Hand-over after the visit to a machine shop that tends its lathes by hand

They need a six-axis robot arm on a pedestal, with gripper, to lift machined parts between a table and the machines. The work is heavy, wet and dull, and they can't staff it.

**Work**
- Payload 20 kg; reach 1.85 m from the turning axis to the wrist centre.
- The part has a 190 mm round collar, 10 mm thick. Its centre of mass lies at the collar. Stops reach 2 g on top of gravity.
- Speeds from the floor up: 175, 175, 175, 360, 360 and 500°/s.
- A full turn about the vertical, 180° each way. The hand tilts 100° each way. Forearm and flange roll half a turn each way with the gripper connected, and more than a full turn with a bare flange.
- Static moments at the three wrist axes: 50, 50 and 17 N m.
- Repeat within 0.2 mm at the part.

**Site**
- Floor space 850 × 1,050 mm on reinforced concrete; the arm's mounting face no higher than 600 mm; 600 kg complete.
- Coolant spray: IP67 for the arm, IP66 for the cell's connection box.
- A separate cabinet, not ours to design, holds the controller and drives: 400 V, about 3.4 kW mean. Air is at 6 bar.

**Must fit**
- Tool flange to ISO 9409-1-40-4-M6.
- Their other stands take three evenly spaced M16 bolts on a 546 mm circle.

**Safety**
- If power or air fails, the arm stays put and the part stays held. A person must be able to free each axis by hand.
- It must know its position after a three-month shutdown.

We expect 800 a year. It is a middle-priced product: cost counts, but downtime costs them more. We are a machine builder with our own foundry. We have no gear grinder, and we can't cut hypoid gears.

**Design reasoning**

**What the load asks of each joint**

The part hangs 209 mm ahead of the tilt axis once flange, adapter and gripper are in place. Stretched level, it lies 1.91 m from the shoulder, so it alone asks 20 × 9.81 × 1.91 = 375 N m. The arm's own weight asks more. With estimated masses of 50 kg for the lower arm, 35 for the elbow, 16 for forearm and wrist and 13 for hand and tooling, the shoulder holds about 1,370 N m and the elbow about 420. A 2 g stop of the hand raises these to roughly 3,400 and 1,140 N m. These masses must be confirmed on the scales.

**Splitting 1.85 m of reach**

I set the shoulder 150 mm ahead of the vertical axis and 445 mm above the mounting face. The lower arm is 900 mm. The forearm runs 795 mm forward from a point 115 mm above the elbow, which is 803 mm on the diagonal. Reach is 150 + 900 + 803 = 1,853 mm. With the shoulder on the vertical axis, the links would have to grow by 150 mm, and every kilogram at the hand would pull on a longer lever.

The lower arm hangs on one side, on the reducer's output alone. A fork would need a second bearing in line with the first. With the hand straight, the payload's plane is only 104 mm from the output face, so for the payload the one-sided arm adds 196 N × 0.104 m = 20 N m of sideways moment on the reducer's main bearings.

**A turning axis with cables through it**

A motor on the vertical axis would block the cables' way. Motor 1 therefore stands 155 mm behind the axis and drives a 98-tooth wheel with 26 teeth. The wheel sits on a hollow 36:1 cycloidal reducer, and a sleeve of 52 mm bore takes eight lines through the middle. The total ratio is 135.7.

A fixed stop would cost the axis part of its full turn. Here a 25 mm pin hangs from the frame and swings 25° aside on a lug of the base, so it stops the axis at 181° either way. The lug's flank leans with the pin, so the peak torque of 3,675 N m puts 3,675 / (0.205 × cos 25°) = 20 kN on it. It is a part to change after a crash. Whether it stops a run-out at full speed is still to be worked out.

**Torque and speed, joint by joint**

Rated output is motor torque × ratio × 0.85, unless the reducer allows less.

- Axis 1: 11.5 N m × 135.7 gives 1,326 N m; peak 3,675 against about 2,400 in a 2 g stop.
- Axis 2: the same motor through 156:1 gives 1,525 N m against 1,370 held; peak 4,000 against 3,400.
- Axis 3: 4 N m through 141:1 gives 479 N m against 420 held; peak 1,438 against 1,140.
- Axis 4: 1.27 N m through 70:1 gives 76 N m against 50.
- Axis 5: the reducer limits it to 82 N m against 50; peak 178.
- Axis 6: the reducer limits it to 25 N m against 17; peak 56.

At 3 g the wrist moments treble to 150, 150 and 51 N m, under peaks of 210, 178 and 56. At the speeds asked, the motors turn at 3,960 to 4,800 rpm. Their top is 5,000, but they are rated at 3,000, so a fast cycle needs a heat test.

Nine M12 screws on a 130 mm circle join the lower arm to its reducer. At 61 kN each and a friction of 0.15 they hold 9 × 61 × 0.065 × 0.15 = 5.4 kN m, above the 4 kN m peak.

**Wrist motors in the wrist**

Motors at the elbow would need nested shafts down the forearm. Two 1.5 kg motors in the wrist add only 1.5 × 9.81 × (0.615 + 0.690) = 19 N m at the elbow and send nothing but leads through the forearm. They lie crosswise, each behind a train of spur gears. Since we can't cut hypoid gears, a bought mitre pair turns the last drive round the corner into a 50:1 strain wave unit. The cost is that motor 6 also turns when axis 5 moves, and the controller must correct for it.

**Play at the part**

Gear play ahead of a reducer shrinks by its ratio. On axis 1, 0.1 mm at a 122.5 mm radius, divided by 36, is 0.05 mm at the part, 2.06 m out. Axis 4 is harder, because its gears come after the gearbox. So the gearbox shifts 0.4 mm each way and is pushed into mesh before its screws are tightened through ports in the nose. Its own 3 arcmin, divided by 3.5, leaves 0.05 mm at the part with the hand bent square. The spur gears' flanks are ground, which we must buy outside.

**Castings, sheet and turned work**

Base, frame, lower arm and tilt body are sand-cast ductile iron, for stiffness and strong threads. Elbow, nose, forearm and wrist housing are sand-cast A356, because their weight hangs on axes 2 and 3. At 800 a year, patterns suit these large hollow shapes, with draft, cores and machining stock only where a face is cut. Flat plates are laser-cut. Spur gears are hobbed from 16MnCr5 and case-hardened. Shafts are turned and ground at bearings and seals. The elbow's rear cover is moulded in ABS.

**A pedestal one can reach into**

Four 140 mm angles stand between a 20 mm floor plate and a 25 mm top plate. A closed column would hide the underside. Here the base's 276 mm bottom cover comes out through a 284 mm hole, and the harness ties can be reached. Allowing 7 kN m of tipping, a base bolt sees 7,000 / 0.41 = 17 kN. An M16 of class 10.9 bears about 130.

**Cables, air and the grip**

Motors fill the middle of axes 2 and 3, so the harness runs outside the lower arm, through clamps, and loops into the elbow. It can be changed without opening a joint, but it is exposed. The gripper's 36 mm hose lies in a loop on the elbow's roof and pays out as the hand tilts. While it is fitted, axes 4 and 6 keep to half a turn.

Six fingers close grooves, 11 mm wide and 5 mm deep, round the collar. At 3 g along the gripper's axis, each lip carries 20 × 29.4 / 6 = 98 N by its form, without relying on friction. A closing spring, a check valve and bistable valves keep the grip. Every motor has a spring-applied brake, and six guarded buttons in the base release them singly. They draw on the cabinet's 24 V and would go dead with it, so a 24 V, 2 Ah battery must come with the robot and stay on its charger by the cabinet; neither is in the model yet. With the main switch off, its plug would take the place of the cabinet's in the base's power socket and feed the buttons alone. At the 2 A that they bear, it would last 2 / 2 = 1 hour. Once its brake opens, axis 2 or 3 drops under the load it held, so a sling round the forearm, hung from a hand chain hoist, must take the weight first. A 4 Ah battery feeds the turn counters: 4,000 mAh / 0.6 mA = 6,700 hours.

**Building and servicing it**

Frame, reducer 1 and base are joined upside down, then set on the pedestal. The large motors, lower arm and elbow follow. The wrist is built on the bench, bolted to the forearm and slid into the elbow as one unit. The finished harness is let down through the sleeve before its slit grommet goes in; its upper end enters the elbow through split glands once the axis 4 mesh is set. Motor 3 comes out through a cover on the elbow's side, with the upper arm propped.

Where machined faces of the large castings run out into cast skin, edges must be deburred by hand.

**Check against the brief**

- Reach: met, 1,853 mm.
- Payload and 2 g stops: met by calculation for the drives' torque; masses and motor heating to be tested, the tipping loads on the reducers' bearings to be worked out and tested.
- Speeds: within the motors' top speed; to be tested under load.
- Vertical turn: met, ±180°.
- Tilt: ±120° by the drive; to be tested with the hose on.
- Roll: ±400° bare by the drives; the life of the twisted wrist leads, and half a turn each way with the hose on, to be tested.
- Wrist moments: met, 76, 82 and 25 N m.
- Repeatability of 0.2 mm: missed along the gripper's axis, where the collar has 11 − 10 = 1 mm of play in the grooves; the fingers need closer or tapered ones. Otherwise to be tested; reducer play and flexing come on top of the gears.
- Floor space and height: met, 730 × 930 mm and 530 mm. The anchors' hold can be worked out once the buyer names the concrete's grade and depth.
- Mass: 534 kg estimated; to be weighed.
- IP67: to be tested. The elbow cover on its foam gasket is the weakest joint. The large motors and their cable glands, the brake release unit, valve terminal and sensor distributors are ordered without a rating; IP67 must be added. The connection box is bought as IP66, but its mounting screws pass through its floor and are sealed there with neutral silicone; to be tested.
- Supply: 400 V met; 3.4 kW mean to be tested.
- Flange and base bolts: met, four M6 on 40 mm and three M16 on 546 mm.
- Holding: a brake on every axis, and a spring and check valve on the grip; to be tested.
- Hand release: met by the buttons on the cabinet's 24 V; open when that fails too, until the plug-in battery and its charger are added. The shop must also say where the hoist can hang.
- Three-month shutdown: not shown. It draws 2,190 h × 0.6 mA = 1.3 Ah, and NiMH cells can lose 30% a month by self-discharge, which leaves about 0.6 of 4 Ah when new. A low-self-discharge type must be ordered.
- Middle price: not costed. The reducers and outside gear grinding are the items to watch.

design.py (build123d, millimetres) builds the pieces and their assembly, and ends with product, the parts list, where each made piece names the folder of its shop programs. Its other words: bodies: what moves as one, the first standing still; joins: how the copies of a body hold; joints: a tree, each at 0 in the pose drawn; holds_by: the pair that keeps a setting, or hand, or load; stops: copies that meet at the end of a range; couples: gears, screws, belts and cables; followers: pushed along until they touch; cables: drawn only; order: each copy with the way it comes from, and how far; show: about six seconds of the product at work; stands: false if it is held, hung or bolted down; mounted: what a wall, door or bench holds; pushed: stays until it is moved on; yearly: how many are made in a year; spec: the ratings, loads, sizes and flows of such a product; drives: what moves each axis; tools: tool points with their payload. Part 1 of 6:

FILE: design.py
"""Six-axis industrial robot, 1.85 m reach, on its pedestal, with dress pack and gripper.

Each link is drawn in its own frame: x forward, y left, z up, with the lower arm upright and the forearm level.
"""
import math
from bisect import bisect
from collections import namedtuple
from dataclasses import dataclass
from functools import cache
from itertools import accumulate

from build123d import *


# ---------------------------------------------------------------- axes and links
PEDESTAL_H = 530
SHOULDER = (150, 445)  # axis 2, forward of axis 1 and above the mounting face
LOWER_ARM = 900
ELBOW_RISE = 115
FOREARM = 795
HAND = 85
POSE = (-147, -27.5, 51, 0, 43, 0)
RANGES = ((-180, 180), (-95, 155), (-180, 75), (-400, 400), (-120, 120), (-400, 400))

# ---------------------------------------------------------------- shop standards
DRAFT = 1.5
STOCK = 3  # on cast faces that are machined
UPRIGHT_STOCK, LEAST_DRAFT = 5.5, 1.1  # on those that stand upright in the mould
LEAD_IN = 0.6
EDGE_BREAK = 0.4  # on the open edges of plates that are too large to tumble
BEARING_FIT = 0.012  # k5 to m5 under an inner ring, N7 round an outer one
SMALL_FIT, SLIDING = 0.006, 0.008  # a miniature bearing: interference of the ring that turns, play of the ring that stands
CUP_FIT = 0.05  # of a taper roller bearing's cup in aluminium: it is still tight 40 K warmer
PLAY, DRIVE_PLAY = 0.04, 0.015  # of a spigot in its bore; motors and reducers sit H7/h6 in bored or ground seats
MILLED_PLAY = 0.14  # in the milled seats of the large carriers and of reducer 3, which line up no gear or shaft
SEAL_CONE = (4, 5.5)  # a shaft enters a lip seal on a 20 degree cone: so much smaller at its start, so long
GASKET, GASKET_FITTED = 1, 0.8
FOAM, FOAM_FITTED = 3, 2
GROOVE = {1.5: (2, 1.15), 2: (2.7, 1.5), 3: (4, 2.3)}  # an O-ring's cord: width and depth of its groove, which squeezes it by a quarter
PITCH = {3: 0.5, 4: 0.7, 5: 0.8, 6: 1, 8: 1.25, 10: 1.5, 12: 1.75, 14: 2, 16: 2}
CLEAR = {3: 3.4, 4: 4.5, 5: 5.5, 6: 6.6, 8: 9, 10: 11, 12: 13.5, 16: 18.5}
HEAD = {3: 5.5, 4: 7, 5: 8.5, 6: 10, 8: 13, 10: 16, 12: 18}  # ISO 4762
BUTTON = {4: (7.6, 2.2), 5: (9.5, 2.75), 6: (10.5, 3.3)}  # ISO 7380
COUNTERSINK = 2.24  # ISO 10642: the head, in diameters
SOCKET = {3: 2.5, 4: 3, 5: 4, 6: 5, 8: 6, 10: 8, 12: 10}
KEYS = {12: (4, 1.5), 14: (5, 2), 19: (6, 2.5), 24: (8, 3), 58: (10, 3)}  # shaft: the key's width, and its height above the shaft
END_WASHERS = {12: (4, 16, 3), 14: (5, 20, 4), 24: (8, 32, 6)}  # shaft: the thread in its end, and diameter and thickness of the washer that clamps a gear to its shoulder
FINE = 1.5  # pitch of plugs, glands and the locknut
# A dowel's shank is pressed into a made piece, on the bench; its head stands out. Beside a pilot or a round dowel it is a diamond pin:
# two lands, smaller than the hole by the play, clock the piece and let the distance vary by play x d / (2 x land) each way
Pin = namedtuple("Pin", "d shank head land play over")  # over: the interference of a diamond pin's p6 shank
DOWEL, REDUCER_DOWEL, WRIST_DOWEL = Pin(6, 8, 8, 1.2, 0.03, 0.02), Pin(8, 10, 10, 1.6, 0.07, 0.02), Pin(3, 5, 3, 0.6, 0.04, 0.01)
MARK = (4, 1.5)  # width and depth of the notches that line up across an axis at its zero
EARTH_WASHER = (4.3, 8, 0.5)

# The six sides of a piece, each with its (u, v) and the height along its normal.
TOP = Plane.XY  # x, y; z
UNDER = Plane((0, 0, 0), (1, 0, 0), (0, 0, -1))  # x, -y; -z
RIGHT = Plane.XZ  # x, z; -y
LEFT = Plane((0, 0, 0), (1, 0, 0), (0, 1, 0))  # x, -z; y
FRONT = Plane.YZ  # y, z; x
BACK = Plane((0, 0, 0), (0, 1, 0), (-1, 0, 0))  # y, -z; -x
STANDING = (Align.CENTER, Align.CENTER, Align.MIN)


def polar(radius, angle, at=(0, 0)):
    return at[0] + radius * math.cos(math.radians(angle)), at[1] + radius * math.sin(math.radians(angle))


def circle_of(pcd, count, start=0, at=(0, 0)):
    return [polar(pcd / 2, start + 360 * k / count, at) for k in range(count)]


def grid(us, vs):
    return [(u, v) for u in us for v in vs]


def oblong(u0, u1, v0, v1, radius=0):
    return [(u0, v0, radius), (u1, v0, radius), (u1, v1, radius), (u0, v1, radius)]


def centred(width, height, radius=0, at=(0, 0)):
    return oblong(at[0] - width / 2, at[0] + width / 2, at[1] - height / 2, at[1] + height / 2, radius)


def flip(points):
    """The same places, seen from the opposite side."""
    return [(p[0], -p[1], *p[2:]) for p in points] if isinstance(points, list) else (points[0], -points[1])


def moved(points, by):
    return [(p[0] + by[0], p[1] + by[1], *p[2:]) for p in points]


def post_groups(pcd):
    """Three screws over each of a cycloidal carrier's three posts."""
    return [polar(pcd / 2, post + step) for post in (90, 210, 330) for step in (-POST_SPREAD, 0, POST_SPREAD)]


# ---------------------------------------------------------------- bought drives
# The motors are ordered with sealed, keyed and tapped shafts of these lengths. torque: rated, N m; three times that at peak.
# rpm: rated, and the top speed, which a move reaches for a moment.
Motor = namedtuple("Motor", "side corners spigot spigot_h pcd screw flange length shaft reach torque rpm grams")
LARGE_MOTOR = Motor(130, 165, 110, 5, 145, 8, 14, 250, 24, 58, 11.5, (3000, 5000), 12000)
ELBOW_MOTOR = Motor(100, 132, 95, 3, 115, 8, 12, 175, 19, 45, 4, (3000, 5000), 6000)
SMALL_MOTOR = Motor(60, 77.6, 50, 3, 70, 4, 7, 106, 12, 20, 1.27, (3000, 5000), 1500)
COLLAR, MOTOR_COLLAR_H = 2, 6  # a shaft's shoulder: its width, and its height over a motor's flange
POST_SPREAD = 21
# Heights count from the seat toward the output. shaft: the input's diameter, and how far it reaches behind the seat.
# pin, out_pin: the places of the dowels that clock case and carrier.
Reducer = namedtuple("Reducer", "flange_d flange body_d back nose_d nose out_d out screw holes out_screw out_holes shaft ratio grams name dowel pin out_pin", defaults=(None,) * 3)
REDUCER_1 = Reducer(320, 22, 274, 18, 272, 82, 220, 88, 10, circle_of(298, 12, 15), 12, circle_of(170, 12, 15), (100, 85), 36, (15000, 15000, 4000),
                    "cycloidal reducer, hollow, 36 to 1, 1470 N m, with main bearings", REDUCER_DOWEL, (149, 0), (85, 0))
REDUCER_2 = Reducer(238, 22, 202, 60, 200, 36, 170, 42, 10, circle_of(220, 12, 15), 12, post_groups(130), (40, 76), 156, (9000, 11500, 1000),
                    "cycloidal reducer, 156 to 1, 1600 N m, with main bearings", REDUCER_DOWEL, (110, 0), (0, -65))
REDUCER_3 = Reducer(183, 18, 150, 67, 152, 32, 124, 38, 8, circle_of(168, 12, 15), 10, flip(post_groups(100)), (32, 58), 141, (4500, 4200, 400),
                    "cycloidal reducer, 141 to 1, 600 N m, sealed, with main bearings and motor flange", REDUCER_DOWEL, (84, 0), (0, 50))
MOTOR_4_ANGLE = -18  # round axis 4; the gearbox's screws stand clear of the wheel
REDUCER_4 = Reducer(100, 6, 78, 67, 50, 12, 14, 37, 5, [polar(45.5, MOTOR_4_ANGLE + a) for a in (0, -58, 58, -104, 104)], 0, [], (22, 60), 20, (1100, 350, 100),
                    "planetary gearbox, two stages, 20 to 1, 40 N m, 3 arcmin, sealed")
# Reducer 5 is ordered with a flat on its flange, beside motor 5's plate, and without the two output screws that would stand under the mitre gear of axis 6.
REDUCER_5 = Reducer(105, -6, 85, 10, 86, 24, 54, 36, 4, circle_of(96, 8, 22.5), 6, circle_of(38, 8, 22.5)[1:-1], (16, 20), 80, (900, 540, 60),
                    "strain wave reducer, high-torque unit 25, 80 to 1, 82 N m, sealed, with input shaft and crossed roller bearing", WRIST_DOWEL, (48, 0), (0, 19))
REDUCER_5_FLAT = -50
REDUCER_6 = Reducer(88, 6, 70, 22, 68, 14, 52, 18, 3, circle_of(79, 8, 22.5), 4, [polar(18.5, a + b) for a in (90, 180, 270) for b in (-14, 14)], (16, 34), 50, (630, 260, 38),
                    "strain wave reducer, unit 20, 50 to 1, 25 N m, sealed, with input shaft and crossed roller bearing", WRIST_DOWEL, (0, 40), polar(18.5, 22.5))
OUTPUT_SEAL = (20, 10)  # of a cycloidal reducer: added to the carrier's diameter; width
CENTRE_BORE = 64  # of reducer 1's input
INPUT_FLOAT = 0.5  # round reducer 2's input gear, which has no bearing: the motor's shaft alone carries it between the planets
INPUT_END, DRAW_SCREW_SEAT, DRAW_SCREW = 16, 3, END_WASHERS[LARGE_MOTOR.shaft][0]  # a cap screw in a counterbore draws that gear against the shaft's end
CENTRE_SCREWS = circle_of(82, 6)

# Bearings and seals: bore, outside, width
REAR_BEARING, FRONT_BEARING, TILT_BEARING = (60, 85, 17), (65, 90, 17), (40, 52, 7)
CUP_W, CUP_WALL, CUP_ANGLE = 14, 5.5, 13  # of the taper roller bearings of axis 4, which stand back to back in the nose
CROSS_BEARING, IDLER_BEARING = (12, 24, 6), (8, 19, 6)
SLEEVE_SEAL, REAR_SEAL, FRONT_SEAL, TILT_SEAL, FLANGE_SEAL = (60, 80, 8), (45, 62, 8), (75, 95, 10), (56, 70, 8), (60, 70, 6)
BEARING_SHIM, MITRE_SHIM = (60.2, 70, 1), (12, 18, 1)  # picked to preload the bearings of axis 4 by 0.05, and to take out the mitre gears' backlash
# O-rings: bore, cord. Nose, seal cap, tool flange, and motors 5 and 6 with their plates are bedded in flange sealant instead
O_RINGS = {"Bottom": (236, 3), "Motor": (110, 2), "Case 1": (274, 3), "Carrier 1": (100, 3), "Sleeve": (60, 2), "Case 2": (202, 2), "Case 3": (150, 2), "Case 4": (80, 1.5),
           "Forearm": (64, 2), "Wrist": (82, 3), "Case 5": (86, 1.5), "Carrier 5": (47, 1.5), "Trunnion": (56, 1.5), "Case 6": (70, 1.5)}

# Spur gears, case-hardened and then ground to grade 5
Gear = namedtuple("Gear", "module teeth width bore hub_d hub", defaults=(0, 0))
PINION_1, WHEEL_1 = Gear(2.5, 26, 26, LARGE_MOTOR.shaft, 40, 27), Gear(2.5, 98, 22, CENTRE_BORE)
PINION_4, WHEEL_4 = Gear(2, 20, 24, REDUCER_4.out_d), Gear(2, 70, 22, 58, 72, 7)
WRIST_PINION, WRIST_IDLER, WHEEL_5 = Gear(1.25, 32, 9, SMALL_MOTOR.shaft, 19.5, 6), Gear(1.25, 52, 8, 17), Gear(1.25, 40, 9, SMALL_MOTOR.shaft)
PINION_5 = WRIST_PINION._replace(teeth=WHEEL_5.teeth)
MITRE = Gear(1.5, 24, 5, 12)
MITRE_BACK = 28  # from the crossing of the axes to the end of the hub
BACKLASH = 0.02  # of the module, on each gear, once its flanks are ground
# Gearbox 4 shifts so far each way: it is pushed into mesh from the elbow's back, and its screws are then tightened through the nose's ports.
# Closing the teeth's play takes 0.11 of it. The wrist's motor plates set their trains' last meshes in their screw holes;
# each other mesh keeps its play, which is under 0.2 arcmin after the reducer.
MESH_SETTING = 0.4


def centres(a, b):
    return a.module * (a.teeth + b.teeth) / 2


# ---------------------------------------------------------------- pedestal (in the room's frame)
PEDESTAL_Y = 45  # its middle, behind axis 1
FLOOR_PLATE, FLOOR_CORNER = (730, 930, 20), 95
TOP_PLATE, TOP_CORNER = (590, 740, 25), 35
HAND_HOLE = 284  # under axis 1: the base's bottom cover comes off through it
POST, POST_WALL = 140, 10  # equal angle
POST_H = PEDESTAL_H - FLOOR_PLATE[2] - TOP_PLATE[2]
POST_HEELS = centred(530, 710)
ANCHORS, SPARE_ANCHORS = grid((-325, 325), (-355, 355)), grid((-250, 250), (-425, 425))
ANCHOR_HOLE = 20
ANCHOR_H = 45  # of a stud above the concrete; its bonded end is left off

# ---------------------------------------------------------------- base
BASE_BOLTS = circle_of(546, 3)
BASE_FLOOR, FOOT_H, BASE_H = 4, 35, 156
BASE_RIBS = range(25, 136, 11)  # degrees from the front
GUIDE_SLEEVE = (25, 16)  # diameter, length
DECK_UNDER, DECK = 50, 72
BOX_BACK, BOX_FRONT, BOX_W, BOX_H = -351, -185, 380, 195
DRAIN_AT, DRAIN_D = (151, 0), 10  # from the well round reducer 1
PLATE_T = 4
CONNECTOR_PLATE, CONNECTOR_WINDOW, CONNECTOR_Z = (344, 162), (300, 114), 103
CONNECTOR_SCREWS = grid(range(-162, 163, 54), (-70, 70)) + grid((-162, 162), (0,))
POWER_SOCKET_AT, POWER_SOCKET, POWER_SOCKET_SCREWS = (-70, -15), (86, 36), grid((-52, 52), (-16, 16))
ROUND_SOCKETS_AT, ROUND_SOCKET, ROUND_SOCKET_SCREWS = [(40, -15), (105, -15)], 28, grid((-16, 16), (-16, 16))
BASE_COVER, BASE_WINDOW, BASE_COVER_AT = (122, 344), (94, 300), (-289, 0)
BASE_COVER_SCREWS = grid((-54, 54), range(-160, 161, 64)) + grid((0,), (-160, 160))
BOARD, BOARD_AT, BOARD_SCREWS, STANDOFF_H = (84, 140, 1.6), (0, 72), grid((-37, 37), (-65, 65)), 10
BATTERY, BATTERY_AT, BATTERY_SCREWS = (70, 38, 55), (0, -122), [(-39, 0), (39, 0)]  # round six 4/3A cells, 17 x 67
BRAKE_UNIT, BRAKE_UNIT_AT, BRAKE_UNIT_SCREWS = (64, 76), (0, -52), grid((-39, 39), (-34, 34))
BOTTOM_COVER, BOTTOM_SEAT, BOTTOM_SCREWS = (276, PLATE_T), 9, circle_of(260, 12, 15)  # metal to metal, over an O-ring
BOTTOM_OPENING = 224
SLEEVE_BORE, SLEEVE_FLANGE, SLEEVE_TOP, SLEEVE_SCREWS = 52, (90, 5), 294, circle_of(76, 3)
BASE_TIES, BASE_TIE_SEAT = [(0, -88), (0, 88)], 36  # under the deck, one for each row of the harness
BASE_EARTH_AT, BASE_EARTH_SEAT = (-60, 0), 42
# The stop of axis 1: a pin hangs from the frame's front and swings aside on the base's lug until it lies against its pocket, so the axis makes a full turn.
STOP_PIN_R, STOP_PIVOT_Z = 205, 255
STOP_PIN, STOP_PIN_HEAD, STOP_SWING = (25, 95), 14, 25  # diameter, and length below the pivot; length above it; degrees each way
STOP_PIVOT, STOP_PIVOT_X, STOP_MOUTH_Z, STOP_SIDE_PLAY = (12, 55), 175, 225, 1.5
STOP_KEEPER, STOP_KEEPER_X = (14, 12), 245  # set screw that shuts the pivot in
STOP_TRACK_R, STOP_TRACK_Z, STOP_LUG_Z = 225, 150, 190  # the pin's way past the connector box, and the top of the lug in it
# The harness is a finished, tested loom. Its lower plugs are let down through the sleeve, and grommet, clamps and entries all open round it.
# Each line's diameter and its place in the sleeve; the lanes of those that climb the arm side by side.
HARNESS = {"W1": (9, (-14, -8)), "S1": (6, (-5, -8)), "W2": (9, (4, -8)), "S2": (6, (13, -8)), "air": (8, (-18.2, 8)), "S7": (11, (-7.2, 8)), "W7": (13, (6.3, 8)), "C1": (8, (18.3, 8))}
LANES = {"air": -16, "S7": -6.5, "W7": 5.5, "C1": 16}

# ---------------------------------------------------------------- frame
FRAME_FOOT = DECK + REDUCER_1.out
MOTOR_1_AT, MOTOR_1_SEAT = (-centres(PINION_1, WHEEL_1), 0), 300
WHEEL_1_Z, GEAR_ROOF = FRAME_FOOT + REDUCER_1.shaft[1] - 2, 281
FRAME_TOOLING = grid((-190,), (56, -56))  # holes under motor 1: first for the fixture, then for the harness's ties
MOTOR_1_UNDER, TIE, TIE_T = 224, (43, 16, 4.6), 1.3
CABLE_FLOOR, GROMMET_SEAT, GROMMET = 303, 308, (64, 8)  # the grommet stands on a collar, and the floor drains through the window
GROMMET_GRIP = 0.5  # its holes are so much smaller than their lines
FRAME_CLAMP_AT, FRAME_CLAMP_SEAT = (45, 240), 168
FRAME_EARTH_AT = (70, 217)  # beside the clamp
DRUM_PADS, NECK_BOSS, RING_HOLE = [(150, 608), (78, 584)], ((0, 465), 76), ((12, 200), 169)  # tapped for the cell's fittings: place, face
MOTOR_2_SEAT, MOTOR_2_WALL = 28, 20
COWL_PLUGS = moved([(-75, 40)], SHOULDER) + circle_of(166, 2, 90, SHOULDER)  # level, filler and drain of axis 2; a quarter of the room stays air, so 40 K add 0.25 bar
REDUCER_SEAT = 62  # of reducers 2 and 3, right of the arm's plane
FRAME_PLUGS = [((15, WHEEL_1_Z + 16), 153), ((-58, 224), 146)]  # place, spot face. Axis 1 is filled to the first, half way up the teeth; the oil is sucked out through the second
MOTOR_COVER_H, MOTOR_COVER_SCREWS = 44, grid((-54, 54), (-30, 30))
# A motor's glands sit in a plate that stays on the loom; its plugs pass the window behind the plate.
GLAND_PLATE, GLAND_PLATE_T, GLAND_PLATE_AT, GLAND_PLATE_SEAT = centred(76, 34, 5), 6, (0, 20), 67
GLAND_WINDOW, GLAND_PLATE_SCREWS, MOTOR_GLANDS = (46, 22, 6.5), [(-31, 0), (31, 0)], [(-13, 0), (13, 0)]

# ---------------------------------------------------------------- lower arm
# Rows: along the arm, half width, inner face, outer face (both right of the arm's plane).
ARM_ROWS = [(-136, 136, 100, 205), (110, 120, 100, 213), (250, 99, 100, 218), (500, 88, 100, 220), (720, 85, 99, 214), (830, 90, 97, 208), (LOWER_ARM + 94, 94, 96, 204)]
ARM_PARTING, ARM_WALL, ARM_FULLNESS = 128, 7, (4.6, 3.2)
ARM_SKIRT = 66
SHOULDER_HUB, ELBOW_HUB = 126, 120  # faces under the carrier screws
RUNNING_GAP = 2  # from a reducer's case and seal to the arm's machined relief
SHOULDER_RELIEF, ELBOW_RELIEF = (REDUCER_SEAT + unit.nose + RUNNING_GAP for unit in (REDUCER_2, REDUCER_3))
ARM_OVALS, ARM_OVAL = (475, 635), (48, 90)
ARM_BOSSES = [(-48, 190, 221), (-48, 395, 226), (-48, 625, 224), (-50, 800, 217), (88, 180, 214), (72, 385, 219), (66, 615, 219)]  # across, along, face
ARM_CLAMPS = [(42, 135, 218), (20, 760, 216)]
ARM_TIES, ARM_TIE_H = [(22, 330), (14, 480)], 229
CLAMP, CLAMP_TUNNEL, CLAMP_SCREWS = (80, 20), (45, 18), [(-32.5, 0), (32.5, 0)]
CLAMP_T, LINER_SQUEEZE = 2, 1
ARM_EARTH_AT, ARM_EARTH_SEAT = (73, 102), 215
# A damper is rubber round a steel core, which is sunk so far into a slot of the arm. along: its place on the arm. floor: under the screws' heads.
# lug: width, and length at root and tip, of what it meets. Cores and slots
Stop = namedtuple("Stop", "along rubber core sunk screw screws floor lug")
SHOULDER_STOP = Stop(178, (140, 48, 31), (64, 40, 40), 8, 12, [(-15, 0), (15, 0)], 19, (48, 130, 36))
ELBOW_STOP = Stop(LOWER_ARM - 128, (104, 48, 20), (40, 40, 30), 9, 8, [(-10, 0), (10, 0)], 12, (52, 90, 30))
STOPS, DAMPER_SEAT, SLOT_CORNER = (SHOULDER_STOP, ELBOW_STOP), 97, 6.5
LUG_H, OVERRUN = 93, 1  # degrees from the end of a range to its damper

# ---------------------------------------------------------------- elbow
# Rows: forward, bottom, top, left, right, fullness.
ELBOW_ROWS = [(-96, -62, 150, 120, 68, 4.5), (-50, -106, 164, 130, 72, 4), (0, -128, 176, 135, 72, 3.5), (60, -108, 189, 138, 72, 3.5), (115, -54, 197, 140, 72, 3), (176, 10, 199, 136, 70, 2.4)]
ELBOW_WALL = 8
ELBOW_SCOOPS = [((-64, 102), 13, 48), ((42, 95), 18, 92)]  # in the underside, open to the left: place, radius, floor
ELBOW_BACK, ELBOW_FRONT, BULKHEAD, GEAR_FLOOR = -100, 165, 95, 122
# The end of the bulge is a cover, through which motor 3 is unscrewed and drawn
BULGE_END, MOTOR_3_SEAT = flip([(-94, -60, 16), (-15, -78, 50), (67, -61, 26), (67, 65, 22), (-94, 64, 16)]), 184
MOTOR_3_COVER_BACK, MOTOR_3_COVER_H, MOTOR_3_COVER_SEAT = -76, 15, 7
BULGE_BOSS, BULGE_BOSS_D = (66, 16), 17
MOTOR_3_WINDOW, MOTOR_3_COVER_SCREWS = oblong(-58, 55, -55, 55, 18), grid((-66, 55), (-53, 53)) + [BULGE_BOSS, (-12, 66)]
AXIS_4 = (0, ELBOW_RISE)
MOTOR_4_AT = polar(centres(PINION_4, WHEEL_4), MOTOR_4_ANGLE)
GEAR_BARREL, GEAR_LOBE = 92, 65
NOSE_SCREWS = [polar(83.5, a) for a in (40, 90, 140, 190, 240, 285)] + [polar(58, MOTOR_4_ANGLE + a, MOTOR_4_AT) for a in (-42, 42)]
NOSE_DOWELS, NOSE_DOWEL = [polar(83.5, a) for a in (65, 215)], DOWEL._replace(head=16)  # they guide the forearm before its shaft meets the rear seal
NOSE_OIL_WAYS = circle_of(124, 2, 90)  # through the web, to the room between the bearings
NOSE_SEAT, NOSE_FRONT = ELBOW_FRONT + 11, 300
NOSE_PORTS, NOSE_PORT_SEAT = moved(REDUCER_4.holes, MOTOR_4_AT), 183  # over the screws of gearbox 4; the highest is the filler, the lowest the drain
ELBOW_COVER = [(-72, -70, 20), (0, -76, 200), (203, -64, 20), (203, 66, 20), (136, 74, 10), (114, 220, 28), (0, 230, 150), (-58, 222, 28), (-72, 80, 100)]
ELBOW_COVER_SIDE = [(-90, -90), (-116, -90), (-150, 44, 14), (-186, 82, 22), (-178, 150, 80), (-136, 245), (-90, 245)]
ELBOW_COVER_WALL, ELBOW_COVER_FOOT = 3, 11
WELL_CORNER = ELBOW_COVER_WALL / 2  # radius in the corners of the screws' wells
GATE_TAB, GATE_TAB_AT = (4, 10, 2.5), (ELBOW_COVER[2][0], 0)  # on the left rim, so that the gate's scar stands clear of the gasket
ELBOW_WINDOW = [(-38, -36, 14), (150, -36, 14), (150, 48, 14), (118, 55, 4), (118, 120, 8), (88, 138, 20), (-38, 138, 14)]
ELBOW_COVER_SCREWS = [(-54, -42), (174, -38), (174, 30), (86, 192), (-32, 196), (-53, 20)]
ELBOW_GLAND, ELBOW_GLANDS, ELBOW_GLAND_SEAT, ELBOW_GLAND_ROOM = 32, [(15, -28), (62, -28)], 110, 50  # split glands: the plugs pass their holes first
HARNESS_BLOCK_SCREWS = [(-46, 66), (-46, 120)]
BRACKET_T, BRACKET_SEAT, BRACKET_SCREWS = 3, 157, [(45, 100), (45, 150), (95, 160), (135, 135)]
ELBOW_PLUG = (142, ELBOW_RISE)
SHAFT_BORE, SHAFT_FLANGE = 34, (302, 318)
WHEEL_4_X, FRONT_BEARING_X = 137, 268
REAR_BEARING_X, REAR_SEAL_X = WHEEL_4_X + WHEEL_4.width + WHEEL_4.hub, GEAR_FLOOR - REAR_SEAL[2] - 1
REAR_SHOULDER, FRONT_SHOULDER = REAR_BEARING_X + REAR_BEARING[2], FRONT_BEARING_X + FRONT_BEARING[2]
LOCKNUT = (55, 70, 10)
FOREARM_SCREWS, FOREARM_DOWEL, FOREARM_PILOT, FOREARM_PILOT_H = circle_of(92, 8, 22.5), (46, 0), 64, 5

# ---------------------------------------------------------------- forearm and wrist (the wrist's origin is where axes 4, 5 and 6 cross)
WRIST_BACK, WRIST_R, WRIST_CORNER, WRIST_SIDE, FORK = -230, 66, 44, 62, 47
FOREARM_END = FOREARM + WRIST_BACK
# Rows: forward, half width, half height, fullness.
FOREARM_ROWS = [(312, 56, 56, 2), (338, 56, 56, 2), (365, 51, 51, 2), (470, 49, 49, 2), (510, 51, 52, 2.2), (545, 57, 60, 3.9), (FOREARM_END + 6, 59, 63, 4.1)]
FOREARM_BOSS = ((350, 0), 60)  # on the right, tapped for the cell's fittings: place, face
# Rows: forward, half height, left, right, and the fullness of each side.
WRIST_ROWS = [(WRIST_BACK - 8, 65, 58, 68, 4, 4), (-190, 71, 68, 78, 4.2, 4.5), (-130, 73, 80, 80, 4.5, 4.5), (-60, 73, 80, 80, 4.5, 4.5), (73, 73, 80, 80, 4.5, 4.5)]
WRIST_SCREWS, WRIST_FLANGE, WRIST_DOWELS = grid((-42, 42), (-46, 46)), 14, [(0, -51), (0, 51)]  # a straight driver passes the forearm's collar
IDLERS_5 = (-centres(WHEEL_5, WRIST_IDLER), -centres(WHEEL_5, WRIST_IDLER) - centres(WRIST_IDLER, WRIST_IDLER))
MOTOR_5_X = IDLERS_5[1] - centres(PINION_5, WRIST_IDLER)
IDLER_6 = -centres(WRIST_PINION, WRIST_IDLER)
MOTOR_6_X = 2 * IDLER_6
MOTOR_PLATE_T, MOTOR_PLATE_W = 6, 92
PLATE_5, PLATE_5_SCREWS = (-214, -51), grid((-190, -100), (-39, 39))
PLATE_6, PLATE_6_SCREWS = (-140, -42), grid((-118, -62), (-39, 39))
GEAR_PLANE = WRIST_SIDE + 12  # inner face of the wrist's spur gears
RIGHT_COVER_BACK, LEFT_COVER_BACK, RIGHT_COVER_H, LEFT_COVER_H, WRIST_RIM, WRIST_COVER_SEAT = -228, -156, 31, 30, 12, 6
RIM_STOCK, RIM_DEPTH = 2, 10  # inside the right cover's rim, which is milled 2 clear of the motor plate


def round_the_cover(back, sides, inset=WRIST_RIM / 2):
    r = WRIST_R - inset
    return [polar(r, a) for a in (-75, 0, 75)] + grid(sides, (-r, r)) + [(back + inset, 0)]


RIGHT_COVER_SCREWS = round_the_cover(RIGHT_COVER_BACK, (-80, -165))
LEFT_COVER_SCREWS, LEFT_COVER_NOTCHES = (round_the_cover(LEFT_COVER_BACK, (-45, -110), inset) for inset in (WRIST_RIM / 2, 3.5))
LEFT_COVER_NOTCH = 13
# The gears under each cover run in oil, which the left side shares with the mitre gears through the ways in the trunnion.
WRIST_OIL_WAY, WRIST_OIL_WAY_D = (-112, 50), 7  # from each plug to its side
WRIST_PLUGS, WRIST_PLUG_SEAT = grid(WRIST_OIL_WAY[:1], (-37, 37)), 68
COVER_PLUGS, COVER_PLUG_SEAT = [(-76, -12), (-76, 36)], LEFT_COVER_H + 3  # in the left cover: the oil's level and its drain
WRIST_SOCKET_SCREWS, WRIST_SOCKET_ENDS = [(-8, -29), (8, -29)], (WRIST_BACK - 65, WRIST_BACK - 35)  # on an ear in the housing's mouth
TILT_R, TILT_SIDE, TILT_FRONT, TILT_WALL = 48, 45, 52, 29
TILT_GAP = 1  # round the case of reducer 5, which reaches into a recess of the tilt body
TILT_RECESS = WRIST_SIDE - REDUCER_5.nose - TILT_GAP
TRUNNION_D, TRUNNION_FLANGE, TRUNNION_SCREWS = 56, 78, circle_of(67, 4, 45)
TRUNNION_OIL_WAYS, TRUNNION_OIL_WAY_D = circle_of(32, 4), 4  # past the cross bearings: oil runs in by the lower ones, and the air leaves by the upper
CROSS_FLOAT = 0.05  # end play of the cross bearings' outer rings
TILT_SEAL_Y = TILT_SIDE - TILT_SEAL[2]
TRUNNION_SHOULDER = TILT_SEAL_Y - 1.5
TRUNNION_END = TRUNNION_SHOULDER - TILT_BEARING[2]
SEAL_CAP_H, SEAL_CAP_SEAT = 18, 14
TOOL_SCREWS, TOOL_DOWEL, TOOL_SPIGOT, TOOL_BORE = circle_of(40, 4, 45), [(20, 0)], 50, 25  # ISO 9409-1-40-4-M6
TOOL_FLANGE_SEAT = HAND - 5

# ---------------------------------------------------------------- dress pack and gripper
ROOF_Z, ROOF_X = 280, (-155, 310)
JUNCTION_BOX, JUNCTION_AT, JUNCTION_SCREWS = (210, 150, 76), (-85, 158), grid((-70, 70), (-45, 45))
JUNCTION_LID_SCREWS, JUNCTION_GLANDS, JUNCTION_LID = grid((-88, 88), (-58, 58)), [(v, 34) for v in (-45, -17, 11, 39)], 14
VALVE_BLOCK, VALVE_AT, VALVE_SCREWS, VALVE_PORTS_H = (84, 150, 62), (136, 26), grid((-30, 30), (-68, 68)), (13.5, 24.5)
HOSE_D, HOSE_CLAMP_SCREWS, HOSE_H = 36, [(0, -31), (0, 31)], 24
# The hose is clamped at the roof's front edge, lies in a loop, and slides through a guide at the same edge: the loop pays out 300 for axis 5
HOSE_CLAMP_AT, HOSE_GUIDE_AT, HOSE_LOOP_AT, HOSE_BEND = (285, 110), (285, 2), (-30, 27), 3 * HOSE_D
GRIPPER_PLATE, GRIPPER_PLATE_T = [(-45, -130, 12), (45, -130, 12), (74, -44, 20), (74, 50, 12), (-74, 50, 12), (-74, -44, 20)], 15
ADAPTER_D, ADAPTER_FACE = 63, HAND + 32
GRIPPER_BACK = ADAPTER_FACE - 4
GRIPPER_FACE = GRIPPER_BACK + GRIPPER_PLATE_T
GRIPPER_D, GRIPPER_H, GRIPPER_DISC, GRIPPER_PILOT = 100, 48, (190, 18), (20, 3)  # the cylinder, the disc that guides the jaws, and the boss that centres it on axis 6
GRIPPER_SCREWS, GRIPPER_SEAT = circle_of(86, 3, 30), 38
GRIPPER_PORTS, GRIPPER_PORT_END = [(-7, 20), (7, 20)], GRIPPER_D / 2 + 22  # push-in, on the check valve: to open and to close
JAW, JAW_AT, JAW_STROKE, JAW_TURNS = (42, 36), 68, 10, (0, 120, 240)
# Two fingers on each jaw. Their grooves close round the part's collar, 1 short of the jaws' stroke, and so hold it by its form
PART_COLLAR = (190, 10)
FINGER_L, FINGER_W, FINGER_FOOT, FINGER_NOTCH, FINGER_LIP = 46, 20, 12, 31, 5
FINGER_ENDS, FINGER_SCREWS, FINGER_FAN = (52, 108), [(0, 58), (0, 70)], 12  # from the axis, with the jaw shut; degrees each side of the jaw
SENSOR_BLOCK, SENSOR_BLOCK_X, SENSOR_BLOCK_SCREWS = (22, 74, 18), 63, [(0, -31), (0, 31)]
HOSE_END_AT = (0, -115)
CLINCH_NUT = (8.7, 2, 6.4, 0.9)  # M5: diameter and height of body and shank
TOOL_DOWEL_L = 50


# ================================================================ modelling helpers
def outline(points):
    """A sketch through corners (u, v); a third number rounds that corner."""
    if not isinstance(points, list):
        return points
    if sum(a[0] * b[1] - a[1] * b[0] for a, b in zip(points, points[1:] + points[:1])) < 0:
        points = points[::-1]
    with BuildSketch() as sketch:
        Polygon(*[p[:2] for p in points], align=None)
        for p in points:
            if p[2:] and p[2]:
                fillet(sketch.vertices().sort_by_distance((p[0], p[1], 0))[0], p[2])
    return sketch.sketch


def disc(d, at=(0, 0)):
    with BuildSketch() as sketch:
        with Locations(at):
            Circle(d / 2)
    return sketch.sketch


def hexagon(flats):
    return [polar(flats / math.sqrt(3), 60 * k) for k in range(6)]


def arc_slot(radius, middle, spread, width, at=(0, 0)):
    with BuildSketch() as sketch:
        with BuildLine():
            path = CenterArc(at, radius, middle - spread, 2 * spread)
        SlotArc(path, width)
    return sketch.sketch


def slab(plane, points, start, end, mode=Mode.ADD):
    """Extrudes an outline between two heights over the plane."""
    extrude(plane.offset(start) * outline(points), end - start, dir=plane.z_dir, mode=mode)


def rods(plane, points, d, start, end, mode=Mode.ADD):
    with Locations(*[plane.location * Pos(u, v, min(start, end)) for u, v in points]):
        Cylinder(d / 2, abs(end - start), align=STANDING, mode=mode)


def pierce(points, d, start, end, plane=TOP):
    rods(plane, points, d, start, end, Mode.SUBTRACT)


def turned(plane, profile, at=(0, 0), mode=Mode.ADD):
    """Revolves corners (radius, height) about the plane's normal."""
    centre = plane.from_local_coords((*at, 0))
    revolve(Plane(centre, plane.x_dir, -plane.y_dir) * outline(profile), Axis(centre, plane.z_dir), mode=mode)


def pad(plane, points, start, end, edge=0, draft=DRAFT, mode=Mode.ADD):
    """An outline that narrows by the draft from start to end, where its edge is rounded."""
    with BuildPart() as raised:
        extrude(outline(points), abs(end - start), taper=draft)
        if edge:
            fillet(raised.faces().sort_by(Axis.Z)[-1].edges(), edge)
        if end < start:
            mirror(about=Plane.XY, mode=Mode.REPLACE)
    add(plane.offset(start) * raised.part, mode=mode)


def block(plane, points, low, high, edge=0, draft=DRAFT, mode=Mode.ADD):
    """Two pads back to back on the parting plane."""
    with BuildPart() as both:
        pad(plane, points, 0, low, edge, draft)
        pad(plane, points, 0, high, edge, draft)
    add(both.part, mode=mode)


def tapered(plane, levels, edge=0, mode=Mode.ADD):
    """Lofts straight through (height, outline) levels, and rounds the last one's edge."""
    with BuildPart() as lofted:
        loft([Plane.XY.offset(h) * outline(points) for h, points in levels], ruled=True)
        if edge:
            fillet(lofted.faces().sort_by(Axis.Z)[-1].edges(), edge)
    add(plane * lofted.part, mode=mode)


def broken(profile, size=0.5):
    """A lathe profile, listed anticlockwise, with a chamfer on each square outside corner."""
    out = []
    for a, b, c in zip(profile[-1:] + profile[:-1], profile, profile[1:] + profile[:1]):
        into, onward = Vector(b) - Vector(a), Vector(c) - Vector(b)
        cut = min(size, into.length / 3, onward.length / 3)
        into, onward = into.normalized(), onward.normalized()
        square = into.cross(onward).Z > 0.99 and b[0] > 0
        out += [(b[0] - cut * into.X, b[1] - cut * into.Y), (b[0] + cut * onward.X, b[1] + cut * onward.Y)] if square else [b]
    return out


# ---------------------------------------------------------------- sculpted bodies
def cross_section(x, y0, y1, z0, z1, above, below, mid, slope):
    """The outline at x: y0 to y1 wide at height mid, z0 to z1 high; fullness 2 is an ellipse, 6 nearly square."""
    y, half, edges = (y0 + y1) / 2, (y1 - y0) / 2, []
    for high, power in ((z1 - mid, above), (z0 - mid, below)):
        lean = min(slope * abs(high), 0.6 * half)
        turns = [k * math.pi / 400 for k in range(401)]
        rise = [abs(math.sin(t)) ** (2 / power) if 0 < k < 400 else 0 for k, t in enumerate(turns)]
        fine = [Vector(x, y + (half - lean * r) * math.copysign(abs(math.cos(t)) ** (2 / power), math.cos(t)), mid + high * r) for t, r in zip(turns, rise)]
        run = [0, *accumulate((b - a).length for a, b in zip(fine, fine[1:]))]
        spots = [(bisect(run, run[-1] * k / 12) - 1, run[-1] * k / 12) for k in range(1, 12)]
        points = [fine[0], *(fine[i] + (fine[i + 1] - fine[i]) * ((s - run[i]) / (run[i + 1] - run[i])) for i, s in spots), fine[-1]]
        ways = [Vector(0, -lean, way * high).normalized() * (run[-1] / 12) for way in (1, -1)]
        edges.append(Edge.make_spline(points, ways, parameters=list(range(13)), scale=False))
    return Wire(edges)


def hub_end(row, radius):
    """Rows that close an end as a round hub."""
    x, y0, y1, z0, z1, above, below, mid = row
    out = []
    for f in (0.12, 0.2, 0.3, 0.4, 0.5, 0.6, 0.7, 0.8, 0.87, 0.93, 0.97, 0.99, 1):
        up, down = (min((1 - (1 - f * f) ** (n / 2)) ** (1 / n), 1 - 1.3 * (1 - f) ** 4) for n in (above, below))
        out.append((x + radius * (1 - math.sqrt(1 - f * f)), y0 * f, y1 * f, mid + (z0 - mid) * down, mid + (z1 - mid) * up, 2 + (above - 2) * f, 2 + (below - 2) * f, mid))
    return out


def evened(rows, count):
    """Rows at even steps, on curves through the given ones that never overshoot."""
    steps = [math.hypot(b[0] - a[0], max(abs(v - u) for u, v in zip(a[1:5], b[1:5]))) for a, b in zip(rows, rows[1:])]
    rates = [[(v - u) / h for u, v in zip(a, b)] for a, b, h in zip(rows, rows[1:], steps)]
    slopes = [rates[0], *([2 * p * q / (p + q) if p * q > 0 else 0 for p, q in zip(a, b)] for a, b in zip(rates, rates[1:])), rates[-1]]
    out = []
    for i in range(count):
        s, k = i * sum(steps) / (count - 1), 0
        while k < len(steps) - 1 and s > steps[k]:
            s, k = s - steps[k], k + 1
        t, h = s / steps[k], steps[k]
        out.append([(1 + 2 * t) * (1 - t) ** 2 * a + t * (1 - t) ** 2 * h * p + t * t * (3 - 2 * t) * b + t * t * (t - 1) * h * q for a, b, p, q in zip(rows[k], rows[k + 1], slopes[k], slopes[k + 1])])
    return out


def sculpted(plane, rows, count=20):
    """A smooth, drafted body along the plane's x, through rows as cross_section takes them."""
    rows = evened(rows, count)
    near = [(rows[max(k - 1, 0)], rows[min(k + 1, count - 1)]) for k in range(count)]
    steep = [min(math.hypot(1, max(abs(b[1] - a[1]), abs(b[2] - a[2])) / (b[0] - a[0])), 4) for a, b in near]
    add(Solid.make_loft([plane * cross_section(*row, math.tan(math.radians(DRAFT)) * s) for row, s in zip(rows, steep)]))


# ---------------------------------------------------------------- machined features; top and floor are heights over a side's plane
@dataclass
class Facing:
    """A flat face, open all round."""
    size: tuple
    top: float
    floor: float
    at: tuple = (0, 0)

    def sweep(self, plane):
        slab(plane, centred(*self.size, 0, self.at), self.floor, self.top)


@dataclass
class Pocket:
    """A pocket, window or pad with round corners."""
    size: tuple
    top: float
    floor: float
    at: tuple = (0, 0)
    radius: float = 11

    def sweep(self, plane):
        slab(plane, centred(*self.size, self.radius, self.at), self.floor, self.top)


@dataclass
class Seat:
    """A round seat. With a mouth it is a fit, H7, with a lead-in at that height. cored: the hole that is there before."""
    d: float
    top: float
    floor: float
    at: tuple = (0, 0)
    cored: float = 0
    mouth: float = None
    lead_in: float = LEAD_IN

    def sweep(self, plane):
        r = self.d / 2
        wall = [(r, self.top)] if self.mouth is None else [(r, self.mouth - self.lead_in), (r + self.lead_in + 0.2, self.mouth + 0.2), (r - 1, self.mouth + 0.2), (r - 1, max(self.top, self.mouth + 1))]
        turned(plane, [(0, self.floor), (r, self.floor), *wall, (0, wall[-1][1])], self.at)


@dataclass
class Groove:
    """A ring groove in a face; d is its inner diameter."""
    d: float
    width: float
    top: float
    floor: float
    at: tuple = (0, 0)

    def sweep(self, plane):
        turned(plane, oblong(self.d / 2, self.d / 2 + self.width, self.floor, self.top + 0.5), self.at)


def grooved(ring, face):
    bore, cord = O_RINGS[ring]
    return Groove(bore, GROOVE[cord][0], face, face - GROOVE[cord][1])


def sealed(ring, d, face, floor, at=(0, 0), cored=0):
    """A spigot's seat, and the recess at its mouth in which the flange squeezes an O-ring."""
    groove = grooved(ring, face)
    return [Seat(d, face, floor, at, cored, groove.floor, LEAD_IN / 2), Seat(groove.d + 2 * groove.width, face + 0.5, groove.floor, at, d - 1)]


@dataclass
class Holes:
    """Drilled, reamed or tapped holes. sink: diameter and floor of a counterbore or spot face."""
    points: list
    d: float
    top: float
    floor: float
    kind: str = "drill"
    sink: tuple = None
    pitch: float = None
    point: float = 140

    @property
    def lead(self):
        return self.pitch or PITCH[self.d]

    @property
    def pilot(self):
        """Diameter and floor of the drilled hole."""
        if self.kind == "tap":
            return round(self.d - self.lead + 0.01, 1), self.floor - 2 * self.lead
        return (self.d - 0.2, self.floor - 1) if self.kind == "ream" else (self.d, self.floor)

    def sweep(self, plane):
        d, floor = self.pilot
        profile = [(0, floor - d / 2 / math.tan(math.radians(self.point / 2))), (d / 2, floor)]
        if self.kind != "drill":
            profile += [(d / 2, self.floor), (self.d / 2, self.floor)]
        if self.sink:
            profile += [(self.d / 2, self.sink[1]), (self.sink[0] / 2, self.sink[1])]
        with BuildPart() as hole:
            turned(TOP, profile + [(profile[-1][0], self.top + 0.5), (0, self.top + 0.5)])
        with Locations(*[plane.location * Pos(u, v) for u, v in self.points]):
            add(hole.part)


def tapped(points, size, face, depth):
    return Holes(points, size, face, face - depth, "tap")


def ported(points, size, top, face, depth, room=0):
    """Fine threads under a spot face, for plugs and glands."""
    return Holes(points, size, top, face - depth, "tap", (room or size + 9, face), FINE)


def dowelled(points, dowel, face):
    return Holes(points, dowel.d, face, face - dowel.shank, "ream")


def earth_pad(at, face):
    """A tapped spot face that stays bare."""
    return Holes([at], 4, face + STOCK, face - 7, "tap", (22, face))


def zero_mark(start, end, face):
    """A notch between two places on a face."""
    size = tuple(abs(b - a) or MARK[0] for a, b in zip(start, end))
    return Pocket(size, face + 1, face - MARK[1], tuple((a + b) / 2 for a, b in zip(start, end)), MARK[0] / 2 - 0.1)


def machine(sides):
    for plane, features in sides:
        with BuildPart() as chips:
            for feature in features:
                feature.sweep(plane)
        add(chips.part, mode=Mode.SUBTRACT)


def rim_broken(blank):
    """A plate with a chamfer round its upper face; it lies on the other."""
    with BuildPart() as plate:
        add(blank)
        chamfer(plate.faces().sort_by(Axis.Z)[-1].outer_wire().edges(), EDGE_BREAK)
    return plate.part


def motor_holes(motor, at=(0, 0)):
    return circle_of(motor.pcd, 4, 45, at)


# ================================================================ pedestal
PEDESTAL_BOLTS = [(y, -x - PEDESTAL_Y) for x, y in BASE_BOLTS]
TOP_PLATE_CUTS = [(TOP, [Holes(PEDESTAL_BOLTS, CLEAR[16], TOP_PLATE[2], -1),
                         *[Seat(GUIDE_SLEEVE[0], TOP_PLATE[2], TOP_PLATE[2] - GUIDE_SLEEVE[1] / 2, at, CLEAR[16], TOP_PLATE[2]) for at in PEDESTAL_BOLTS[1:]]])]


def floor_plate_blank():
    with BuildPart() as plate:
        Box(*FLOOR_PLATE, align=STANDING)
        chamfer(plate.edges().filter_by(Axis.Z), FLOOR_CORNER)
        fillet(plate.edges().filter_by(Axis.Z), 20)
        pierce(ANCHORS + SPARE_ANCHORS, ANCHOR_HOLE, 0, FLOOR_PLATE[2])
    return plate.part


def make_floor_plate():
    return rim_broken(floor_plate_blank())


def top_plate_blank():
    with BuildPart() as plate:
        Box(*TOP_PLATE, align=STANDING)
        chamfer(plate.edges().filter_by(Axis.Z), TOP_CORNER)
        fillet(plate.edges().filter_by(Axis.Z), 20)
        pierce([(0, -PEDESTAL_Y)], HAND_HOLE, 0, TOP_PLATE[2])
    return plate.part


def make_top_plate():
    with BuildPart() as plate:
        add(top_plate_blank())
        chamfer(plate.faces().filter_by(Axis.Z).edges(), EDGE_BREAK)
        machine(TOP_PLATE_CUTS)
    return plate.part


def make_post():
    with BuildPart() as post:
        with BuildSketch():
            Rectangle(POST, POST_WALL, align=Align.MIN)
            Rectangle(POST_WALL, POST, align=Align.MIN)
        extrude(amount=POST_H)
    return post.part


def ring_profile(bore, outside, start, end):
    return broken([(bore / 2, start), (outside / 2, start), (outside / 2, end), (bore / 2, end)])


GUIDE_SLEEVE_PROFILE = ring_profile(17, GUIDE_SLEEVE[0] - PLAY, 0, GUIDE_SLEEVE[1])


def make_guide_sleeve():
    with BuildPart() as sleeve:
        turned(TOP, GUIDE_SLEEVE_PROFILE)
    return sleeve.part

# ================================================================ base
def swung(z, side):
    """How far from under its pivot the swung stop pin's outer (1) or inner (-1) side lies at this height."""
    swing = math.radians(STOP_SWING)
    return (STOP_PIVOT_Z - z) * math.tan(swing) + side * STOP_PIN[0] / 2 / math.cos(swing)


def stop_lug_section(z):
    half = swung(z, -1) - STOP_PIN_R * math.radians(OVERRUN)
    return z, oblong(-STOP_TRACK_R - 6, BOX_FRONT - z / 40, -half, half, 3)


@cache
def base_skin():
    with BuildPart() as skin:
        turned(TOP, [(0, BASE_FLOOR), (233, BASE_FLOOR), (230, 104, 12), (208, 130, 14), (179, 140, 4), (178, BASE_H, 3), (0, BASE_H)])
        pad(TOP, [(190, -68), (315, -68, 22), (315, 68, 22), (190, 68)], BASE_FLOOR, FOOT_H + STOCK, 4)  # front foot
        pad(TOP, oblong(172, 236, -58, 58, 4), 30, 137, 5)
        pad(TOP, oblong(232, 308, -44, 44, 10), BASE_FLOOR, -STOCK)
        for side in (-1, 1):
            tapered(TOP, [(30, oblong(190, 304, side * 58 - 8, side * 58 + 8, 5)), (134, oblong(194, 232, side * 58 - 5.5, side * 58 + 5.5, 4))], 3)  # gusset
            pad(TOP, [(-92, side * 150), (-92, side * 257, 20), (-182, side * 257, 20), (-215, side * 150)], BASE_FLOOR, FOOT_H + STOCK, 3)  # rear foot
            pad(TOP, centred(70, 52, 10, (BASE_BOLTS[1][0], side * 228)), BASE_FLOOR, -STOCK)
            for end in (-STOCK, 14):
                pad(TOP, centred(30, 24, 5, (310, side * 22)), BASE_FLOOR, end)  # toe
        pad(TOP, oblong(BOX_BACK - UPRIGHT_STOCK, BOX_FRONT, -BOX_W / 2, BOX_W / 2, 18), BASE_FLOOR, BOX_H + STOCK, draft=LEAST_DRAFT)  # connector box
        pad(TOP, oblong(-215, -90, -184, 184, 10), BASE_FLOOR, 135, 6)
        turned(TOP, [(180, STOP_TRACK_Z), (STOP_TRACK_R, STOP_TRACK_Z, 4), (STOP_TRACK_R + 1.5, BOX_H + 5), (180, BOX_H + 5)], mode=Mode.SUBTRACT)
        tapered(TOP, [stop_lug_section(z) for z in (STOP_TRACK_Z - 4, STOP_LUG_Z)])
        turned(TOP, [(0, DECK + STOCK), (163, DECK + STOCK, 6), (165.5, BASE_H + 1), (0, BASE_H + 1)], mode=Mode.SUBTRACT)  # well for reducer 1
        with Locations(*[Rot(0, 0, side * angle) for angle in BASE_RIBS for side in (-1, 1)]):
            tapered(TOP, [(z, oblong(168, r, -half, half, 3)) for z, r, half in ((122, 212, 6), (131, 211, 5.5), (146, 184, 4))])
    return skin.part


@cache
def base_room():
    """The hollow under the deck and in the connector box, with its three openings"""
    with BuildPart() as room:
        turned(TOP, [(0, -30), (BOTTOM_OPENING / 2 - 1, -30), (BOTTOM_OPENING / 2, BASE_FLOOR), (BOTTOM_OPENING / 2, 26, 3), (142, 26, 4), (152, 11, 4), (226, 11, 5), (223, 101, 8), (204, 124, 8), (170, 135), (0, 135)])
        slab(TOP, oblong(BOX_BACK + 16, BOX_FRONT - 12, -179, 179, 10), 11, BOX_H - 16)
        slab(TOP, oblong(-230, -104, -174, 174, 10), 32, 128)
        slab(TOP, oblong(-230, -156, -174, 174, 10), 11, 40)
        turned(TOP, [(0, DECK_UNDER - 2), (112, DECK_UNDER - 2, 10), (128, DECK - 8, 10), (171, DECK - 8, 10), (173, 140), (0, 140)], mode=Mode.SUBTRACT)
        pierce([DRAIN_AT], DRAIN_D + 12, 0, DECK)
        turned(TOP, [(0, STOP_TRACK_Z - 10), (STOP_TRACK_R + 12, STOP_TRACK_Z - 10, 10), (STOP_TRACK_R + 12, BOX_H), (0, BOX_H)], mode=Mode.SUBTRACT)
        pierce(BASE_TIES, 16, BASE_TIE_SEAT, DECK)
        pierce([BASE_EARTH_AT], 18, BASE_EARTH_SEAT - STOCK, DECK)
        pad(TOP, centred(*BASE_WINDOW, 12, BASE_COVER_AT), BOX_H - 20, BOX_H + 30)
        slab(FRONT, centred(*CONNECTOR_WINDOW, 12, (0, CONNECTOR_Z)), BOX_BACK - 20, BOX_BACK + 20)
    return room.part


BASE_CUTS = [
    (UNDER, [*[Facing((110, 100), STOCK + 0.5, 0, at) for at in BASE_BOLTS],
             Holes(BASE_BOLTS, CLEAR[16], 0, -FOOT_H - STOCK - 1),
             *[Seat(GUIDE_SLEEVE[0], 0, -GUIDE_SLEEVE[1] / 2 - 0.2, at, CLEAR[16], 0) for at in BASE_BOLTS[1:]],
             Seat(BOTTOM_COVER[0] + 4, -BASE_FLOOR + 0.5, -BOTTOM_SEAT, cored=BOTTOM_OPENING - 4), grooved("Bottom", -BOTTOM_SEAT), tapped(BOTTOM_SCREWS, 6, -BOTTOM_SEAT, 11),
             Seat(SLEEVE_FLANGE[0] + 2, -DECK_UNDER + STOCK, -DECK_UNDER), *sealed("Sleeve", SLEEVE_SEAL[0], -DECK_UNDER, -DECK - STOCK - 1), tapped(SLEEVE_SCREWS, 5, -DECK_UNDER, 11),
             Holes(REDUCER_1.out_holes, CLEAR[12], -DECK_UNDER + STOCK, -DECK - STOCK - 1, sink=(20, -DECK_UNDER)),
             Holes(BASE_TIES, CLEAR[6], -BASE_TIE_SEAT, -BASE_TIE_SEAT - 14), earth_pad(BASE_EARTH_AT, -BASE_EARTH_SEAT)]),
    (TOP, [Facing((180, BOX_W), BOX_H + STOCK + 0.5, BOX_H, ((BOX_BACK + BOX_FRONT) / 2, 0)), tapped(moved(BASE_COVER_SCREWS, BASE_COVER_AT), 6, BOX_H, 11),
           Seat(REDUCER_1.out_d + MILLED_PLAY, DECK + STOCK, DECK, cored=SLEEVE_SEAL[0], mouth=DECK + STOCK), grooved("Carrier 1", DECK),
           dowelled([REDUCER_1.out_pin], REDUCER_DOWEL, DECK), zero_mark((163, 0), (181, 0), BASE_H),
           *[Seat(34, FOOT_H + STOCK + 0.5, FOOT_H, at, CLEAR[16]) for at in BASE_BOLTS]]),
    (BACK, [Facing((BOX_W, BOX_H + 10), -BOX_BACK + 7, -BOX_BACK, (0, -CONNECTOR_Z)), tapped(moved(CONNECTOR_SCREWS, (0, -CONNECTOR_Z)), 6, -BOX_BACK, 11)]),
]
DRAIN = Holes([DRAIN_AT], DRAIN_D, -BASE_FLOOR, -DECK - STOCK - 1, point=118)


def make_base():
    with BuildPart() as base:
        add(base_skin())
        add(base_room(), mode=Mode.SUBTRACT)
        machine(BASE_CUTS + [(UNDER, [DRAIN])])
    return base.part


SOCKET_THREADS = moved(POWER_SOCKET_SCREWS, POWER_SOCKET_AT) + [p for at in ROUND_SOCKETS_AT for p in moved(ROUND_SOCKET_SCREWS, at)]
EARTH_AT, COVER_EARTH_AT, AIR_INLET = [(-140, 25)], [(-20, -5)], [(75, 32)]
BASE_COVER_THREADS = {3: moved(BOARD_SCREWS, BOARD_AT), 4: moved(BATTERY_SCREWS, BATTERY_AT) + moved(BRAKE_UNIT_SCREWS, BRAKE_UNIT_AT) + COVER_EARTH_AT}


def connector_plate_blank():
    with BuildPart() as plate:
        slab(TOP, centred(*CONNECTOR_PLATE, 8), 0, PLATE_T)
        slab(TOP, centred(POWER_SOCKET[0] + 1, POWER_SOCKET[1] + 1, 3, POWER_SOCKET_AT), 0, PLATE_T, Mode.SUBTRACT)
        pierce(ROUND_SOCKETS_AT, ROUND_SOCKET + 1, 0, PLATE_T)
        pierce(CONNECTOR_SCREWS, CLEAR[6], 0, PLATE_T)
        pierce(SOCKET_THREADS + EARTH_AT, 4, 0, PLATE_T)
        pierce(AIR_INLET, 16.5, 0, PLATE_T)
    return plate.part


def make_connector_plate():
    return rim_broken(connector_plate_blank())


def base_cover_blank():
    with BuildPart() as cover:
        slab(TOP, centred(*BASE_COVER, 8), 0, PLATE_T)
        slab(TOP, centred(BRAKE_UNIT[0] + 1, BRAKE_UNIT[1] + 1, 3, BRAKE_UNIT_AT), 0, PLATE_T, Mode.SUBTRACT)
        pierce(BASE_COVER_SCREWS, CLEAR[6], 0, PLATE_T)
        for size, points in BASE_COVER_THREADS.items():
            pierce(points, size, 0, PLATE_T)
    return cover.part


def make_base_cover():
    return rim_broken(base_cover_blank())


def make_bottom_cover():
    with BuildPart() as cover:
        Cylinder(BOTTOM_COVER[0] / 2, BOTTOM_COVER[1], align=STANDING)
        pierce(BOTTOM_SCREWS, CLEAR[6], 0, BOTTOM_COVER[1])
    return cover.part


def gasket(outside, window, screws, hole, thickness=GASKET):
    with BuildPart() as sheet:
        slab(TOP, outside, 0, thickness)
        slab(TOP, window, 0, thickness, Mode.SUBTRACT)
        pierce(screws, hole, 0, thickness)
    return sheet.part


def make_connector_gasket():
    return gasket(centred(*CONNECTOR_PLATE, 8), centred(*CONNECTOR_WINDOW, 12), CONNECTOR_SCREWS, CLEAR[6])


def make_base_gasket():
    return gasket(centred(*BASE_COVER, 8), centred(*BASE_WINDOW, 12), BASE_COVER_SCREWS, CLEAR[6])


SLEEVE_D, SLEEVE_L = SLEEVE_SEAL[0] - PLAY, SLEEVE_TOP - DECK_UNDER
CABLE_SLEEVE_PROFILE = broken([(SLEEVE_BORE / 2, -SLEEVE_FLANGE[1]), (SLEEVE_FLANGE[0] / 2, -SLEEVE_FLANGE[1]), (SLEEVE_FLANGE[0] / 2, 0), (SLEEVE_D / 2, 0),
                               (SLEEVE_D / 2, SLEEVE_L - SEAL_CONE[1]), ((SLEEVE_D - SEAL_CONE[0]) / 2, SLEEVE_L), (SLEEVE_BORE / 2, SLEEVE_L)], 1)
CABLE_SLEEVE_CUTS = [(UNDER, [Holes(SLEEVE_SCREWS, CLEAR[5], SLEEVE_FLANGE[1], -1)])]


def make_cable_sleeve():
    with BuildPart() as sleeve:
        turned(TOP, CABLE_SLEEVE_PROFILE)
        machine(CABLE_SLEEVE_CUTS)
    return sleeve.part


def make_measuring_board():
    with BuildPart() as board:
        Box(*BOARD, align=STANDING)
        pierce(BOARD_SCREWS, 3.2, 0, BOARD[2])
    return board.part


# ================================================================ frame
def stop_lug(stop, centre, radius, angle, way):
    """A lug that the damper meets when it has come round to this angle, turning this way."""
    side = Plane(RIGHT.location * Pos(*centre) * Rot(0, 0, angle + way * OVERRUN))
    (width, root, tip), face = stop.lug, stop.rubber[0] / 2
    tapered(side, [(0, centred(width + 5, root, 6, (radius, way * (face - 2 + root / 2)))), (LUG_H, centred(width, tip, 4, (radius, way * (face + 0.5 + tip / 2))))])


def arm_relief(wall=0):
    """A flat on the ring, which lets the arm sink 4 degrees into its damper at the forward end"""
    slab(Plane(Rot(0, 0, -45) * RIGHT.location), [(171 - wall, 190), (124 - wall, 302), (190, 302)], -120, 120, Mode.SUBTRACT)
